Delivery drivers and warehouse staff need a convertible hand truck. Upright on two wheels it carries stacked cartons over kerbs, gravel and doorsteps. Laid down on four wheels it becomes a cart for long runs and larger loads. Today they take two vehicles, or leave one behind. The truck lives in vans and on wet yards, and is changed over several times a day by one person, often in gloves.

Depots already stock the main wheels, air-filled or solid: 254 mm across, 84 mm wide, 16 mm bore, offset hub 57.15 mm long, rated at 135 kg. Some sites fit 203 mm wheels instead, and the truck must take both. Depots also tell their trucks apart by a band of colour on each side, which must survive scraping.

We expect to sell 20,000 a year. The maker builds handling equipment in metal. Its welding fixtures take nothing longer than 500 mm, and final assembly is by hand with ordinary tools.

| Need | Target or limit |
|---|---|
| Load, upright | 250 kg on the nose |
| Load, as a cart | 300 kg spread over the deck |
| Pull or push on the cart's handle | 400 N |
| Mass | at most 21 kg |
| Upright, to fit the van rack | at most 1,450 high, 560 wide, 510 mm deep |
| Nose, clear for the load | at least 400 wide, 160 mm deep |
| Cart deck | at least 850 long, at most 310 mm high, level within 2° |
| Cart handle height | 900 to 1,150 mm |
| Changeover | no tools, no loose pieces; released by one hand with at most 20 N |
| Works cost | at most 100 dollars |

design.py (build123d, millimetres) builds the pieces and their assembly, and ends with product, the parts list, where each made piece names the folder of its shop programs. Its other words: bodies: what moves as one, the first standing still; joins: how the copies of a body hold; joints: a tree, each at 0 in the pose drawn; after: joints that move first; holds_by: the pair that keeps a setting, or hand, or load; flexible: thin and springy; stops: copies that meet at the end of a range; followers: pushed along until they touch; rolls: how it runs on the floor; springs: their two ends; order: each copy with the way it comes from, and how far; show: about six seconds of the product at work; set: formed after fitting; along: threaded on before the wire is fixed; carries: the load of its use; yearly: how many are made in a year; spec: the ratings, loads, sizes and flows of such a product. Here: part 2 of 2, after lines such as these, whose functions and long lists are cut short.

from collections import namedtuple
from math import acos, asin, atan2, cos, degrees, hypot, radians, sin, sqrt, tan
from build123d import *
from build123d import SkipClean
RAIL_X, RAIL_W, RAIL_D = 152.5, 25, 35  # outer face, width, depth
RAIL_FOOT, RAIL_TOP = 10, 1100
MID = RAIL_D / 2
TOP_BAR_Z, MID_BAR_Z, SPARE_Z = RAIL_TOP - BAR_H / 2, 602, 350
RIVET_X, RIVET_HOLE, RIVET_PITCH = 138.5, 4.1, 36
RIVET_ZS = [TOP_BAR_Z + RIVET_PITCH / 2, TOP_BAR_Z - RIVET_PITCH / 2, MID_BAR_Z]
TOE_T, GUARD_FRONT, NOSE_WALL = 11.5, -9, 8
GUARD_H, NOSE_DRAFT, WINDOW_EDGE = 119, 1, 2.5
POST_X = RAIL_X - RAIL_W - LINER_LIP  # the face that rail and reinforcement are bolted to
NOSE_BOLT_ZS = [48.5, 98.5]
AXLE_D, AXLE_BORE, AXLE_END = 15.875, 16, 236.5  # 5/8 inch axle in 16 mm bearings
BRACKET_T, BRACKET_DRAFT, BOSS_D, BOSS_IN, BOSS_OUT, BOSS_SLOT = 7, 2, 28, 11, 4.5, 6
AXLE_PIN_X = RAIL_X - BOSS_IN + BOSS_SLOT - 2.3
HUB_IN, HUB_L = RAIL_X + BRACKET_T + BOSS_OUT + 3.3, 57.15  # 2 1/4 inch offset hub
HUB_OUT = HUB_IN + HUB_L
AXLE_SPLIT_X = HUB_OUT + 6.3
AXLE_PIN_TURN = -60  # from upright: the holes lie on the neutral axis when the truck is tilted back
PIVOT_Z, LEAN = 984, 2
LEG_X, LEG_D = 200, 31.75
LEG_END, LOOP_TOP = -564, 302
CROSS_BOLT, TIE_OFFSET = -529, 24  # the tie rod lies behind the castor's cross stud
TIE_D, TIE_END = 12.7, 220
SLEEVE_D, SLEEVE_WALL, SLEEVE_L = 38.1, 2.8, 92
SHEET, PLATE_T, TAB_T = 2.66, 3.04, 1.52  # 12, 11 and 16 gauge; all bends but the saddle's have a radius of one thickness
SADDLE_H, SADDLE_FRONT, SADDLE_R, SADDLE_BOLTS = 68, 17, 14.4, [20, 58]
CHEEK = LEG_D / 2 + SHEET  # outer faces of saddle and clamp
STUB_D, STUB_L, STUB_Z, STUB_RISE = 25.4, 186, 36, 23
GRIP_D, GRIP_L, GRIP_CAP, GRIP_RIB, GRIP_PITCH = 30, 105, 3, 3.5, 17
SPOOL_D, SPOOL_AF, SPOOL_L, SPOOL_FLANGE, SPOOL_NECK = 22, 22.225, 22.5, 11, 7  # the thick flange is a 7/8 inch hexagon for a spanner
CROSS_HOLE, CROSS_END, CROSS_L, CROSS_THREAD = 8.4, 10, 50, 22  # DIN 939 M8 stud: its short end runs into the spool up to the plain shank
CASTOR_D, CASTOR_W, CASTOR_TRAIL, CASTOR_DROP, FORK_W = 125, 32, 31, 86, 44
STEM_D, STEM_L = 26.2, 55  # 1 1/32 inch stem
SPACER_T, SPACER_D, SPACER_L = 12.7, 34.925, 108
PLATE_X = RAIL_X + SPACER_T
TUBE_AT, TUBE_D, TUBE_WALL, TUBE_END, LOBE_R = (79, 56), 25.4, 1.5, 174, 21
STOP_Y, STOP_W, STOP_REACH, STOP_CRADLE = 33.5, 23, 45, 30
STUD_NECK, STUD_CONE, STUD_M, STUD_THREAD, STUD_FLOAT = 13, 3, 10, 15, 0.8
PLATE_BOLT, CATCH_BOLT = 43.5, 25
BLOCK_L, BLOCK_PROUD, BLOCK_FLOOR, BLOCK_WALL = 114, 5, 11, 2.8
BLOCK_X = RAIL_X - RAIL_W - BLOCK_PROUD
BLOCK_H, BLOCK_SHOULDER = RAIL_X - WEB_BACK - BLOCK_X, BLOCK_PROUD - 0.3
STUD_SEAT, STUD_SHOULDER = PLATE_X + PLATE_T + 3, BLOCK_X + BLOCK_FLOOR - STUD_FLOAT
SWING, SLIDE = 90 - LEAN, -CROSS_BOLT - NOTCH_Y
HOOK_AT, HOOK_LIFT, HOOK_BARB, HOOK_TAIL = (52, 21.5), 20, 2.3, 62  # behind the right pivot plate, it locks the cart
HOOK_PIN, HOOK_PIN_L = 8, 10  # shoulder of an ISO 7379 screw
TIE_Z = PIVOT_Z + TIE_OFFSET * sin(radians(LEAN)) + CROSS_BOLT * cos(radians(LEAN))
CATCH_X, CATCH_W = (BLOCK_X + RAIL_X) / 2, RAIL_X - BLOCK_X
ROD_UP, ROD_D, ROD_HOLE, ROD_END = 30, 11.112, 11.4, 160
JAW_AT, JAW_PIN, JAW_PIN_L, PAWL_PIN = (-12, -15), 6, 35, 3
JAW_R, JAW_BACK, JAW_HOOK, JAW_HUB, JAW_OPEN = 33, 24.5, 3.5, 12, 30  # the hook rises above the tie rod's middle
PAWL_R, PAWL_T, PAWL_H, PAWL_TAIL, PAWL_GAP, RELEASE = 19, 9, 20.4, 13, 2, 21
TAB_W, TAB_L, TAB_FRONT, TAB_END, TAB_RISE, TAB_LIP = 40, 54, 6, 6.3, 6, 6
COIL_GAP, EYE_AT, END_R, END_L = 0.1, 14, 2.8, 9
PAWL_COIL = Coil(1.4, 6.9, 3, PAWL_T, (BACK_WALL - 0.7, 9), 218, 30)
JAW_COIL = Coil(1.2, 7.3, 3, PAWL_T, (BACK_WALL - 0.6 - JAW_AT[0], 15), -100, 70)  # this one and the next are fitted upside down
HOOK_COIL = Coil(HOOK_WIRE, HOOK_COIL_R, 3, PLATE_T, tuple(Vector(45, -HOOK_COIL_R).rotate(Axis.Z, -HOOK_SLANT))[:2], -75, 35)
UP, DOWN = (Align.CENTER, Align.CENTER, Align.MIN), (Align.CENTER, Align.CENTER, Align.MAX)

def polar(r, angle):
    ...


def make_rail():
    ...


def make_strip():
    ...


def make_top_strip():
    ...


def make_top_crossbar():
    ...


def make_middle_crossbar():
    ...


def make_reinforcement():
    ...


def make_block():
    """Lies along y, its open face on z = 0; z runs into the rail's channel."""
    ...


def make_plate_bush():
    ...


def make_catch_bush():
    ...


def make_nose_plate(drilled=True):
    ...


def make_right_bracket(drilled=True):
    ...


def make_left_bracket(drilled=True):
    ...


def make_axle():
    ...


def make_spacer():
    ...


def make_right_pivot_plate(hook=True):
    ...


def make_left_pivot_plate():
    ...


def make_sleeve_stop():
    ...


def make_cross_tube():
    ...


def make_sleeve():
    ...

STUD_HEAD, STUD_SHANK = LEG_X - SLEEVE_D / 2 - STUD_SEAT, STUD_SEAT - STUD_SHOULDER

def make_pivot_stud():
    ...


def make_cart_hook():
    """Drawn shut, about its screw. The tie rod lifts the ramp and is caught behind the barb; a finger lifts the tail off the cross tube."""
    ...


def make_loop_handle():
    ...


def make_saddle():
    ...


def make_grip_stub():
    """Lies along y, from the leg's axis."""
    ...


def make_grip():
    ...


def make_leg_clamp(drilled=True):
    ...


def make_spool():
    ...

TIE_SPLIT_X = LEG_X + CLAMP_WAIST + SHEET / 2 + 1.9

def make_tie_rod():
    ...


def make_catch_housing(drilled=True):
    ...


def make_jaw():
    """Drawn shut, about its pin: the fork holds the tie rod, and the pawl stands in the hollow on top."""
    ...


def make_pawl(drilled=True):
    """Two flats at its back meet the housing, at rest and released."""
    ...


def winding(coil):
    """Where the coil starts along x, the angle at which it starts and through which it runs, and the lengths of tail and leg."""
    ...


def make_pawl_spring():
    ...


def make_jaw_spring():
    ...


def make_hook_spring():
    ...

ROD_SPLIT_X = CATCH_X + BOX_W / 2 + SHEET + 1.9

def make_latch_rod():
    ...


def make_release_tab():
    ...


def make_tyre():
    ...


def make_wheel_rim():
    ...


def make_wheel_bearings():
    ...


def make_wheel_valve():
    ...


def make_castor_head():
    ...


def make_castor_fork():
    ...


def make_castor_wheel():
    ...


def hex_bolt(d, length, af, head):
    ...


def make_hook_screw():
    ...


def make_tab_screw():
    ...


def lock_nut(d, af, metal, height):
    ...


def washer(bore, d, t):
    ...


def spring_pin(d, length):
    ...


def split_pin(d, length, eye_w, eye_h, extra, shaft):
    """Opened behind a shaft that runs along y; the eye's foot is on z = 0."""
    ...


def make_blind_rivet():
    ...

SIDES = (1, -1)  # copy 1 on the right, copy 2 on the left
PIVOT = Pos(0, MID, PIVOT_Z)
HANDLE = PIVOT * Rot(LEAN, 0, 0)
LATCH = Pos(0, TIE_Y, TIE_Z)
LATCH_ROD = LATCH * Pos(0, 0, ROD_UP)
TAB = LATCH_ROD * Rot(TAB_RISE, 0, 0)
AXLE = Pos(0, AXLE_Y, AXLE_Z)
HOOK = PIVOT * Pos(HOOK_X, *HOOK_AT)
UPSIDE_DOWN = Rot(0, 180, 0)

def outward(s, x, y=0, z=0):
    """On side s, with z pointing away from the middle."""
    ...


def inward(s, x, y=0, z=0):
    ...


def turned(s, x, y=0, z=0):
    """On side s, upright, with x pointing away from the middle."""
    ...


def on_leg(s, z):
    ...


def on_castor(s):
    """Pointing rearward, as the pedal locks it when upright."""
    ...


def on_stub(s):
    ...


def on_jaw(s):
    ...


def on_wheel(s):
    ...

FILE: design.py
if __name__ == "__main__":
    rail, strip, liner, block, spacer = make_rail(), make_strip(), make_reinforcement(), make_block(), make_spacer()
    stop, sleeve, stud, saddle, stub, grip = make_sleeve_stop(), make_sleeve(), make_pivot_stud(), make_saddle(), make_grip_stub(), make_grip()
    clamp, spool, housing, jaw, pawl, spring = make_leg_clamp(), make_spool(), make_catch_housing(), make_jaw(), make_pawl(), make_pawl_spring()

    top_strip, plate_bush, catch_bush, jaw_spring = make_top_strip(), make_plate_bush(), make_catch_bush(), make_jaw_spring()
    tyre, rim, bearings, valve = make_tyre(), make_wheel_rim(), make_wheel_bearings(), make_wheel_valve()
    head, fork, castor_wheel, rivet = make_castor_head(), make_castor_fork(), make_castor_wheel(), make_blind_rivet()
    m6_bolt, m6_nut, m8_bolt, m8_nut = hex_bolt(6, 45, 10, 4), lock_nut(6, 10, 5.2, 7), hex_bolt(8, 55, 13, 5.3), lock_nut(8, 13, 6.8, 9.2)
    plate_bolt = hex_bolt(8, 45, 13, 5.3)
    axle_split, rod_split = split_pin(3.6, 25, 7.1, 8, 4, 16), split_pin(2.8, 20, 5.6, 6.4, 3.2, 12)
    rivets = [Location((s * RIVET_X, y, z), (turn, 0, 0)) for y, turn in ((0, 90), (RAIL_D, -90)) for s in SIDES for z in RIVET_ZS]
    plate_bolts = [(s, MID, PIVOT_Z + k * PLATE_BOLT) for s in SIDES for k in (1, -1)]
    catch_bolts = [(s, MID, TIE_Z + k * CATCH_BOLT) for s in SIDES for k in (1, -1)]
    saddle_bolts = [(s, 0, SLEEVE_L / 2 + z) for s in SIDES for z in SADDLE_BOLTS]
    nose_bolts = [(s, MID, z) for s in SIDES for z in NOSE_BOLT_ZS]
    assembly = Compound(children=[
        *[turned(s, RAIL_X, MID) * rail for s in SIDES],  # Rail
        *[turned(s, RAIL_X, MID) * strip for s in SIDES],  # Strip
        *[turned(s, RAIL_X, MID) * top_strip for s in SIDES],  # Top strip
        Pos(0, MID, TOP_BAR_Z) * make_top_crossbar(),  # Top crossbar-1
        Pos(0, MID, MID_BAR_Z) * make_middle_crossbar(),  # Middle crossbar-1
        *[place * rivet for place in rivets],  # Blind rivet
        *[turned(s, RAIL_X - RAIL_W, MID) * liner for s in SIDES],  # Reinforcement
        *[outward(s, BLOCK_X, MID, z) * Rot(0, 0, 90) * block for z in (PIVOT_Z, TIE_Z) for s in SIDES],  # Block
        *[outward(s, BLOCK_X + (BLOCK_FLOOR + BLOCK_H) / 2, y, z) * plate_bush for s, y, z in plate_bolts],  # Plate bush
        *[outward(s, BLOCK_X + BLOCK_H / 2, y, z) * catch_bush for s, y, z in catch_bolts],  # Catch bush
        Pos(0, 0, 0) * make_nose_plate(),  # Nose plate-1
        Pos(RAIL_X, 0, 0) * make_right_bracket(),  # Right bracket-1
        Pos(-RAIL_X, 0, 0) * make_left_bracket(),  # Left bracket-1
        *[inward(s, POST_X - NOSE_WALL + (z - TOE_T - 6.5) * tan(radians(NOSE_DRAFT)), y, z) * m8_bolt for s, y, z in nose_bolts],  # Nose bolt
        *[outward(s, RAIL_X + BRACKET_T, y, z) * m8_nut for s, y, z in nose_bolts],  # Nose nut
        AXLE * make_axle(),  # Axle-1
        *[AXLE * Location((s * AXLE_PIN_X, 0, 0), (AXLE_PIN_TURN, 0, 0)) * spring_pin(4, 30) for s in SIDES],  # Axle pin
        *[AXLE * outward(s, x) * washer(17, 30, 3) for x in (HUB_IN - 3.2, HUB_OUT + 0.2) for s in SIDES],  # Axle washer
        *[AXLE * Location((s * AXLE_SPLIT_X, 0, AXLE_D / 2), (0, 0, 90)) * axle_split for s in SIDES],  # Axle split pin
        *[on_wheel(s) * tyre for s in SIDES],  # Tyre
        *[on_wheel(s) * rim for s in SIDES],  # Wheel rim
        *[on_wheel(s) * bearings for s in SIDES],  # Wheel bearings
        *[on_wheel(s) * valve for s in SIDES],  # Wheel valve
        *[PIVOT * Pos(s * (RAIL_X + SPACER_T / 2), 0, 0) * spacer for s in SIDES],  # Spacer
        PIVOT * Pos(PLATE_X, 0, 0) * make_right_pivot_plate(),  # Right pivot plate-1
        PIVOT * Pos(-PLATE_X, 0, 0) * make_left_pivot_plate(),  # Left pivot plate-1
        *[PIVOT * turned(s, PLATE_X + PLATE_T, STOP_Y) * stop for s in SIDES],  # Sleeve stop
        PIVOT * outward(1, 0, *TUBE_AT) * make_cross_tube(),  # Cross tube-1
        HOOK * make_cart_hook(),  # Cart hook-1
        HOOK * UPSIDE_DOWN * make_hook_spring(),  # Hook spring-1
        PIVOT * inward(1, PLATE_X, *HOOK_AT) * make_hook_screw(),  # Hook screw-1
        PIVOT * outward(1, PLATE_X + PLATE_T, *HOOK_AT) * m6_nut,  # Hook nut-1
        *[outward(s, PLATE_X + PLATE_T, y, z) * plate_bolt for s, y, z in plate_bolts],  # Plate bolt
        *[inward(s, BLOCK_X + BLOCK_FLOOR, y, z) * Rot(0, 0, 90) * m8_nut for s, y, z in plate_bolts],  # Plate nut
        *[on_leg(s, 0) * sleeve for s in SIDES],  # Sleeve
        *[HANDLE * outward(s, STUD_SEAT) * stud for s in SIDES],  # Pivot stud
        *[PIVOT * inward(s, STUD_SEAT) * washer(17, 30, 3) for s in SIDES],  # Thrust washer
        *[HANDLE * inward(s, STUD_SHOULDER) * washer(10.5, 20, 2) for s in SIDES],  # Pivot washer
        *[HANDLE * inward(s, STUD_SHOULDER - 2) * lock_nut(10, 16, 8.4, 11.4) for s in SIDES],  # Pivot nut
        HANDLE * make_loop_handle(),  # Loop handle-1
        *[on_leg(s, SLEEVE_L / 2) * saddle for s in SIDES],  # Saddle
        *[on_stub(s) * stub for s in SIDES],  # Grip stub
        *[on_stub(s) * Location((0, STUB_L + GRIP_CAP - GRIP_L, 0), (-90, 0, 0)) * grip for s in SIDES],  # Grip
        *[HANDLE * outward(s, LEG_X + CHEEK, y, z) * m6_bolt for s, y, z in saddle_bolts],  # Saddle bolt
        *[HANDLE * inward(s, LEG_X - CHEEK, y, z) * Rot(0, 0, 90) * m6_nut for s, y, z in saddle_bolts],  # Saddle nut
        *[on_leg(s, LEG_END) * head for s in SIDES],  # Castor head
        *[on_castor(s) * fork for s in SIDES],  # Castor fork
        *[on_castor(s) * outward(1, 0, -CASTOR_TRAIL, -CASTOR_DROP) * castor_wheel for s in SIDES],  # Castor wheel
        *[on_leg(s, CROSS_BOLT) * clamp for s in SIDES],  # Leg clamp
        *[HANDLE * inward(s, LEG_X - CHEEK - SPOOL_L, 0, CROSS_BOLT) * spool for s in SIDES],  # Spool
        *[HANDLE * outward(s, LEG_X - CHEEK - CROSS_END, 0, CROSS_BOLT) * Cylinder(4, CROSS_END + CROSS_L, align=UP) for s in SIDES],  # Cross stud
        *[HANDLE * outward(s, LEG_X + CHEEK, 0, CROSS_BOLT) * m8_nut for s in SIDES],  # Cross nut
        HANDLE * Pos(0, TIE_OFFSET, CROSS_BOLT) * make_tie_rod(),  # Tie rod-1
        *[HANDLE * Location((s * TIE_SPLIT_X, TIE_OFFSET, CROSS_BOLT + TIE_D / 2), (0, 0, 90)) * rod_split for s in SIDES],  # Tie split pin
        *[LATCH * Pos(s * CATCH_X, 0, 0) * housing for s in SIDES],  # Catch housing
        *[outward(s, RAIL_X + SHEET, y, z) * m6_bolt for s, y, z in catch_bolts],  # Catch bolt
        *[inward(s, BLOCK_X - SHEET, y, z) * m6_nut for s, y, z in catch_bolts],  # Catch nut
        *[on_jaw(s) * jaw for s in SIDES],  # Jaw
        *[on_jaw(s) * UPSIDE_DOWN * jaw_spring for s in SIDES],  # Jaw spring
        *[LATCH * outward(s, CATCH_X, *JAW_AT) * spring_pin(JAW_PIN, JAW_PIN_L) for s in SIDES],  # Jaw pin
        LATCH_ROD * make_latch_rod(),  # Latch rod-1
        *[LATCH_ROD * Pos(s * CATCH_X, 0, 0) * pawl for s in SIDES],  # Pawl
        *[LATCH_ROD * Pos(s * CATCH_X, 0, 0) * spring for s in SIDES],  # Pawl spring
        *[LATCH_ROD * Pos(s * CATCH_X, 0, 0) * spring_pin(PAWL_PIN, 20) for s in SIDES],  # Pawl pin
        *[LATCH_ROD * Location((s * ROD_SPLIT_X, 0, ROD_D / 2), (0, 0, 90)) * rod_split for s in SIDES],  # Latch split pin
        TAB * make_release_tab(),  # Release tab-1
        TAB * Pos(0, 0, ROD_D / 2 + TAB_T) * make_tab_screw(),  # Tab screw-1
        TAB * Location((0, 0, -ROD_D / 2 - TAB_T), (180, 0, 0)) * lock_nut(4, 7, 3.2, 5),  # Tab nut-1
    ])


def both(*names):
    return [f"{name}-{n}" for name in names for n in (1, 2)]


def four(name):
    return [f"{name}-{n}" for n in range(1, 5)]


def made(folder, material, finish):
    return {"folder": folder, "material": material, "finish": finish}


def thread(d, start, end, male=True):
    return {"male": male, "d": d, "pitch": {6: 1, 8: 1.25, 10: 1.5}[d], "from": [0, 0, start], "to": [0, 0, end]}


def put(copies, way, travel):
    return {"put": copies, "from": way, "travel": travel}


def each_side(name, s_way, travel, copies=((1,), (2,))):
    """Right, then left; s_way 1 comes from outside, -1 from between the rails."""
    return [put([f"{name}-{n}" for n in ns], [s * s_way, 0, 0], travel) for s, ns in zip(SIDES, copies)]


def catch(n):
    return [{"put": [f"Catch housing-{n}"]},
            {"group": f"jaw {n}", "steps": [{"put": [f"Jaw-{n}"]}, put([f"Jaw spring-{n}"], X, 15)]}, put([f"@jaw {n}"], BELOW, 70), put([f"Jaw pin-{n}"], X, 40),
            {"group": f"pawl {n}", "steps": [{"put": [f"Pawl-{n}"]}, put([f"Pawl spring-{n}"], [-1, 0, 0], 12)]}, put([f"@pawl {n}"], ABOVE, 40)]


def at(place):
    return list(place.position)

def wound(copy, place, coil, body):
    return {"copy": copy, "from": ["frame", at(place * Pos(winding(coil)[0], *coil.tail))], "to": [body, at(place * Pos(0, *polar(EYE_AT, coil.eye_angle)))]}


ALLOY, STEEL, ZINC = "aluminium 6061-T6", "mild steel S235", "zinc steel"
WHEEL = f"pneumatic wheel 4.10/3.50-4, 254 x 84, offset hub {HUB_L} long, bore 16, 135 kg"

CASTOR = f"swivel castor {CASTOR_D} x {CASTOR_W}, pedal locks wheel and swivel, plain stem {STEM_D} x {STEM_L} with cross hole, 120 kg"
RIVET = "steel blind rivet 4 x 10, dome, zinc steel, grip 4.5 to 6.5"
PAIRS = ((1, 2), (3, 4))
X, REAR, FRONT, ABOVE, BELOW = [1, 0, 0], [0, 1, 0], [0, -1, 0], [0, 0, 1], [0, 0, -1]
UP_LEG, DOWN_LEG, BEHIND_LEG = [0, *polar(1, 90 + LEAN)], [0, *polar(1, LEAN - 90)], [0, *polar(1, LEAN)]
UNLATCHED = {"release": RELEASE}
SWUNG = {**UNLATCHED, "swing": SWING}
NAMED_SIDES = ((1, 1, "right"), (2, -1, "left"))

product = {
    "name": "Convertible hand truck",
    "yearly": 20000,
    "pieces": {
        "Rail": made("rail", ALLOY, "aluminium"),
        "Strip": made("strip", "PVC", "#0f55d0 plastic"),
        "Top strip": made("top_strip", "PVC", "#0f55d0 plastic"),
        "Top crossbar": made("top_crossbar", "aluminium 6063-T6", "aluminium"),
        "Middle crossbar": made("middle_crossbar", "aluminium 6063-T6", "aluminium"),
        "Reinforcement": made("reinforcement", ALLOY, "aluminium"),
        "Block": made("block", "PA6", "white plastic"),
        "Plate bush": made("plate_bush", STEEL, ZINC),
        "Catch bush": made("catch_bush", STEEL, ZINC),
        "Nose plate": made("nose_plate", "aluminium A356", "aluminium"),
        "Right bracket": made("right_bracket", "aluminium A380", "aluminium"),
        "Left bracket": made("left_bracket", "aluminium A380", "aluminium"),
        "Axle": made("axle", "steel C45", ZINC),
        "Spacer": made("spacer", ALLOY, "aluminium"),
        "Right pivot plate": made("right_pivot_plate", STEEL, ZINC),
        "Left pivot plate": made("left_pivot_plate", STEEL, ZINC),
        "Sleeve stop": made("sleeve_stop", STEEL, ZINC),
        "Cross tube": made("cross_tube", STEEL, ZINC),
        "Cart hook": made("cart_hook", STEEL, ZINC),
        "Sleeve": made("sleeve", STEEL, ZINC),
        "Pivot stud": {**made("pivot_stud", "case-hardening steel 16MnCr5", ZINC), "threads": [thread(STUD_M, -STUD_SHANK - 1.5, -STUD_SHANK - STUD_THREAD)]},
        "Loop handle": made("loop_handle", ALLOY, "aluminium"),
        "Saddle": made("saddle", STEEL, ZINC),
        "Grip stub": made("grip_stub", STEEL, ZINC),
        "Grip": made("grip", "rubber EPDM", "black rubber"),
        "Leg clamp": made("leg_clamp", STEEL, ZINC),
        "Spool": {**made("spool", "free-cutting steel 11SMnPb30", ZINC), "threads": [thread(8, 0, -SPOOL_L, male=False)]},
        "Tie rod": made("tie_rod", "steel C45", ZINC),
        "Catch housing": made("catch_housing", STEEL, ZINC),
        "Jaw": made("jaw", "sintered steel", "blackened steel"),
        "Pawl": made("pawl", "sintered steel", "blackened steel"),
        **{f"{name} spring": {**made(f"{name.lower()}_spring", "stainless spring steel 301", "stainless steel"), "flexible": True}
           for name in ("Pawl", "Jaw", "Hook")},
        "Latch rod": made("latch_rod", "steel C45", ZINC),
        "Release tab": made("release_tab", "steel DC01", ZINC),
        "Tyre": {"bought": WHEEL, "material": "rubber", "finish": "black rubber", "grams": 1000},
        "Wheel rim": {"bought": WHEEL, "material": STEEL, "finish": ZINC, "grams": 740},
        "Wheel bearings": {"bought": WHEEL, "material": "bearing steel", "finish": "steel", "grams": 125},
        "Wheel valve": {"bought": WHEEL, "material": "rubber", "finish": "black rubber", "grams": 10},
        "Castor head": {"bought": CASTOR, "material": ZINC, "finish": ZINC, "grams": 260},
        "Castor fork": {"bought": CASTOR, "material": ZINC, "finish": ZINC, "grams": 490},
        "Castor wheel": {"bought": CASTOR, "material": "rubber", "finish": "black rubber", "grams": 400},
        "Blind rivet": {"bought": RIVET, "material": "mild steel", "finish": ZINC, "grams": 1.5, "set": True},
        "Hook screw": {"bought": f"shoulder screw {HOOK_PIN} x {HOOK_PIN_L}, M6, ISO 7379, zinc flake", "material": "alloy steel 12.9",
                       "finish": ZINC, "grams": 11, "threads": [thread(6, -2.6, -11)]},
        "Cross stud": {"bought": f"stud M8 x {CROSS_L}, DIN 939, class 8.8, zinc", "material": "steel 8.8", "finish": ZINC, "grams": 21,
                       "threads": [thread(8, CROSS_END, 0), thread(8, CROSS_END + CROSS_L - CROSS_THREAD, CROSS_END + CROSS_L)]},
        **{name: {"bought": f"slotted spring pin ISO 8752 {size}, heavy duty", "material": "spring steel", "finish": ZINC}
           for name, size in (("Axle pin", "4 x 30"), ("Jaw pin", f"{JAW_PIN} x {JAW_PIN_L}"), ("Pawl pin", "3 x 20"))},
        # The 12.7 and 11.1 rods share the split pin that is drawn opened for 12
        **{name: {"bought": f"opened split pin ISO1234 {size}, zinc-plated steel", "material": "mild steel", "finish": ZINC, "set": True}
           for name, size in (("Axle split pin", "4 x 25, in 16 mm pin"), ("Tie split pin", "3.2 x 20, in 12 mm pin"), ("Latch split pin", "3.2 x 20, in 12 mm pin"))},
        **{name: {"bought": size, "finish": ZINC} for size, names in {
            "ISO4017 M8x55": ["Nose bolt"], "ISO4017 M8x45": ["Plate bolt"], "ISO7040 M8": ["Nose nut", "Plate nut", "Cross nut"], "ISO7040 M10": ["Pivot nut"],
            "ISO4017 M6x45": ["Saddle bolt", "Catch bolt"], "ISO7040 M6": ["Saddle nut", "Catch nut", "Hook nut"],
            "ISO7045 M4x20": ["Tab screw"], "ISO10511 M4": ["Tab nut"],
            "ISO7089 M16": ["Axle washer", "Thrust washer"], "ISO7089 M10": ["Pivot washer"]}.items() for name in names},
    },
    "bodies": {
        "frame": ["Rail-1"],
        "sleeves": both("Sleeve", "Pivot stud", "Pivot washer", "Pivot nut"),
        "handle": ["Loop handle-1", "Tie rod-1", *four("Saddle bolt"), *four("Saddle nut"),
                   *both("Saddle", "Grip stub", "Grip", "Castor head", "Leg clamp", "Spool", "Cross stud", "Cross nut", "Tie split pin")],
        "hook": ["Cart hook-1"],
        "latch": ["Latch rod-1", "Release tab-1", "Tab screw-1", "Tab nut-1", *both("Pawl", "Pawl pin", "Latch split pin")],
        **{f"{side} {body}": [f"{name}-{n}" for name in names] for n, s, side in NAMED_SIDES for body, names in (
            ("jaw", ["Jaw"]), ("wheel", ["Tyre", "Wheel rim", "Wheel bearings", "Wheel valve"]), ("fork", ["Castor fork"]), ("castor", ["Castor wheel"]))},
    },
    "joins": [
        *[[f"{a}-{n}", f"{b}-{n}", how] for n in (1, 2) for a, b, how in (
            ("Pivot stud", "Sleeve", "weld"), ("Grip stub", "Saddle", "weld"), ("Grip", "Grip stub", "glue"),  # welds: MIG fillets
            ("Jaw pin", "Catch housing", "press"), ("Pawl pin", "Pawl", "press"))],
        *[[copy, f"{side.title()} pivot plate-1", "weld"] for n, s, side in NAMED_SIDES for copy in (f"Sleeve stop-{n}", "Cross tube-1")],
        *[[f"Blind rivet-{n}", "Top crossbar-1" if n % 3 else "Middle crossbar-1", "stake"] for n in range(1, 13)],
        *[[pin, bar, "stake"] for name, bar in (("Axle", "Axle-1"), ("Tie", "Tie rod-1"), ("Latch", "Latch rod-1")) for pin in both(f"{name} split pin")],
        *[[pin, "Axle-1", "press"] for pin in both("Axle pin")],
        *[[pin, "Latch rod-1", "press"] for pin in both("Pawl pin")],
    ],
    "joints": [
        {"name": "release", "type": "hinge", "on": "frame", "moves": "latch", "at": at(LATCH_ROD), "axis": [-1, 0, 0], "range": [0, RELEASE]},
        {"name": "swing", "type": "hinge", "on": "frame", "moves": "sleeves", "at": at(PIVOT), "axis": X, "range": [0, SWING],
         "after": UNLATCHED, "holds_by": ["Jaw-1", "Tie rod-1"]},
        {"name": "slide", "type": "slide", "on": "sleeves", "moves": "handle", "at": at(on_leg(1, 0)), "axis": UP_LEG, "range": [0, SLIDE], "after": SWUNG,
         "holds_by": ["Cart hook-1", "Tie rod-1"]},
        {"name": "hook", "type": "hinge", "on": "frame", "moves": "hook", "at": at(HOOK), "axis": X, "range": [0, HOOK_LIFT]},
        *[joint for n, s, side in NAMED_SIDES for joint in (
            {"name": f"{side} jaw", "type": "hinge", "on": "frame", "moves": f"{side} jaw", "at": at(on_jaw(s)),
             "axis": [-1, 0, 0], "range": [0, JAW_OPEN]},
            {"name": f"{side} wheel", "type": "hinge", "on": "frame", "moves": f"{side} wheel", "at": at(on_wheel(s)), "axis": X},
            {"name": f"{side} swivel", "type": "hinge", "on": "handle", "moves": f"{side} fork", "at": at(on_leg(s, LEG_END)), "axis": UP_LEG, "after": SWUNG},
            {"name": f"{side} castor", "type": "hinge", "on": f"{side} fork", "moves": f"{side} castor",
             "at": at(on_castor(s) * Pos(0, -CASTOR_TRAIL, -CASTOR_DROP)), "axis": X})],
    ],
    "stops": [
        {"joint": "release", "at": 0, "between": ["Pawl-1", "Catch housing-1"]},
        {"joint": "release", "at": RELEASE, "between": ["Pawl-1", "Catch housing-1"]},
        *[{"joint": f"{side} jaw", "at": JAW_OPEN, "between": [f"Jaw-{n}", f"Catch housing-{n}"]} for n, s, side in NAMED_SIDES],
        *[{"joint": "hook", "at": end, "between": ["Cart hook-1", "Cross tube-1"]} for end in (0, HOOK_LIFT)],
        {"joint": "swing", "at": 0, "between": ["Tie rod-1", "Catch housing-1"]},
        {"joint": "swing", "at": SWING, "between": ["Sleeve-1", "Right pivot plate-1"]},
        {"joint": "slide", "at": 0, "between": ["Saddle-1", "Sleeve-1"]},
        {"joint": "slide", "at": SLIDE, "between": ["Tie rod-1", "Right pivot plate-1"]},
    ],
    "followers": [*[{"joint": f"{side} jaw", "between": [f"Jaw-{n}", "Tie rod-1"], "toward": 1} for n, s, side in NAMED_SIDES],
                  {"joint": "hook", "between": ["Cart hook-1", "Tie rod-1"], "toward": -1}],
    "springs": [*[wound(f"Pawl spring-{n}", LATCH_ROD * Pos(s * CATCH_X, 0, 0), PAWL_COIL, "latch") for n, s, side in NAMED_SIDES],
                *[wound(f"Jaw spring-{n}", on_jaw(s) * UPSIDE_DOWN, JAW_COIL, f"{side} jaw") for n, s, side in NAMED_SIDES],
                wound("Hook spring-1", HOOK * UPSIDE_DOWN, HOOK_COIL, "hook")],
    "rolls": {"along": REAR, "wheels": [["right wheel", "Tyre-1"], ["left wheel", "Tyre-2"]]},
    "order": [
        {"put": ["Rail-1"]}, put(["Strip-1", "Top strip-1"], ABOVE, RAIL_TOP),
        put(["Top crossbar-1", "Middle crossbar-1"], [-1, 0, 0], 30),
        put(["Rail-2"], [-1, 0, 0], 30), put(["Strip-2", "Top strip-2"], ABOVE, RAIL_TOP),
        put([f"Blind rivet-{n}" for n in range(1, 7)], FRONT, 20), put([f"Blind rivet-{n}" for n in range(7, 13)], REAR, 20),
        *each_side("Block", -1, 30, ((1, 3), (2, 4))), *each_side("Plate bush", -1, 30, PAIRS), *each_side("Catch bush", -1, 30, PAIRS),
        # latch: built on the bench, and bolted on as one
        {"group": "latch", "steps": [
            *catch(1), put(["Latch rod-1"], [-1, 0, 0], 45), put(["Pawl pin-1", "Latch split pin-1"], ABOVE, 30),
            put(["Release tab-1"], [-1, 0, 0], ROD_END + TAB_W), put(["Tab screw-1"], [0, *polar(1, TAB_RISE + 90)], 25),
            put(["Tab nut-1"], [0, *polar(1, TAB_RISE - 90)], 15),
            {"group": "left catch", "steps": catch(2)}, put(["@left catch"], [-1, 0, 0], 45), put(["Pawl pin-2", "Latch split pin-2"], ABOVE, 30)]},
        put(["@latch"], REAR, 50), *each_side("Catch bolt", 1, 50, PAIRS), *each_side("Catch nut", -1, 15, PAIRS),
        # pivot
        *each_side("Spacer", 1, 20),
        {"group": "pivot frame", "steps": [
            {"put": ["Right pivot plate-1"]}, put(["Sleeve stop-1"], X, 20), put(["Cross tube-1"], [-1, 0, 0], 20),
            put(["Left pivot plate-1"], [-1, 0, 0], 20), put(["Sleeve stop-2"], [-1, 0, 0], 20)]},
        put(["@pivot frame"], REAR, 70), *each_side("Plate bolt", 1, 70, PAIRS),
        {"group": "hook", "steps": [{"put": ["Cart hook-1"]}, put(["Hook spring-1"], X, 15), put(["Hook screw-1"], [-1, 0, 0], 25)]},
        {"put": ["@hook"], "path": [[-30, 0, 0], [0, 0, -70], [0, 80, 0]]}, put(["Hook nut-1"], X, 15),
        *[step for n, s, side in NAMED_SIDES for step in (
            {"group": f"{side} sleeve", "steps": [{"put": [f"Sleeve-{n}"]}, put([f"Pivot stud-{n}"], [-s, 0, 0], 10), put([f"Thrust washer-{n}"], [-s, 0, 0], 55)]},
            put([f"@{side} sleeve"], [s, 0, 0], 100))],
        *each_side("Plate nut", -1, 15, PAIRS),  # the studs have lined up plate, spacer and rail
        *each_side("Pivot washer", -1, 20), *each_side("Pivot nut", -1, 20),
        # handle
        put(["Loop handle-1"], UP_LEG, 700),
        *[step for n in (1, 2) for step in (
            {"group": f"grip {n}", "steps": [{"put": [f"Saddle-{n}"]}, put([f"Grip stub-{n}"], BEHIND_LEG, 20)]},
            {"put": [f"@grip {n}"], "path": [[0, *polar(15, 90 + LEAN)], [0, *polar(60, LEAN)]]})],
        *each_side("Saddle bolt", 1, 50, PAIRS),
        *[{"put": [f"Saddle nut-{n}" for n in ns], "path": [[-9 * s, 0, 0], [0, -40, 0]]} for s, ns in zip(SIDES, PAIRS)],
        put(both("Grip"), [0, *polar(1, STUB_RISE + LEAN)], GRIP_L),
        put(both("Leg clamp"), DOWN_LEG, 60),
        *[put([f"Castor {part}-{n}" for part in ("head", "fork", "wheel")], DOWN_LEG, 60) for n in (1, 2)],
        put(both("Spool"), FRONT, 60),
        *each_side("Cross stud", 1, 70), *each_side("Cross nut", 1, 15),
        put(["Tie rod-1"], X, 2 * TIE_END), put(both("Tie split pin"), UP_LEG, 30),
        # nose and wheels
        *each_side("Reinforcement", -1, 25), put(["Nose plate-1"], BELOW, GUARD_H),
        put(["Right bracket-1"], X, 20),
        {"group": "axle", "steps": [{"put": ["Axle-1"]}, put(both("Axle pin"), [0, *polar(1, 90 + AXLE_PIN_TURN)], 30)]}, put(["@axle"], [-1, 0, 0], 100),
        put(["Left bracket-1"], [-1, 0, 0], 100),
        *each_side("Nose bolt", -1, 60, PAIRS), *each_side("Nose nut", 1, 20, PAIRS),
        *each_side("Axle washer", 1, 75),
        *[put([f"{part}-{n}" for part in ("Tyre", "Wheel rim", "Wheel bearings", "Wheel valve")], [s, 0, 0], 80) for n, s, side in NAMED_SIDES],
        *each_side("Axle washer", 1, 15, ((3,), (4,))),
        {"put": both("Axle split pin"), "from": ABOVE, "travel": 25},
    ],
    "show": [
        {"move": {"roll": 250}, "seconds": 1},
        {"move": UNLATCHED, "seconds": 0.6},
        {"move": {"swing": 40}, "seconds": 0.8, "steady": True},
        {"move": {"swing": SWING, "slide": SLIDE - 100}, "seconds": 1.5},
        {"move": {"slide": SLIDE}, "seconds": 0.7},
        {"move": {"right swivel": 180, "left swivel": 180}, "seconds": 0.8},
    ],
    "carries": [{"on": ["Nose plate-1"], "newtons": 2450}],
    "spec": {"size": [533, 470, 1321], "grams": 19100},
}
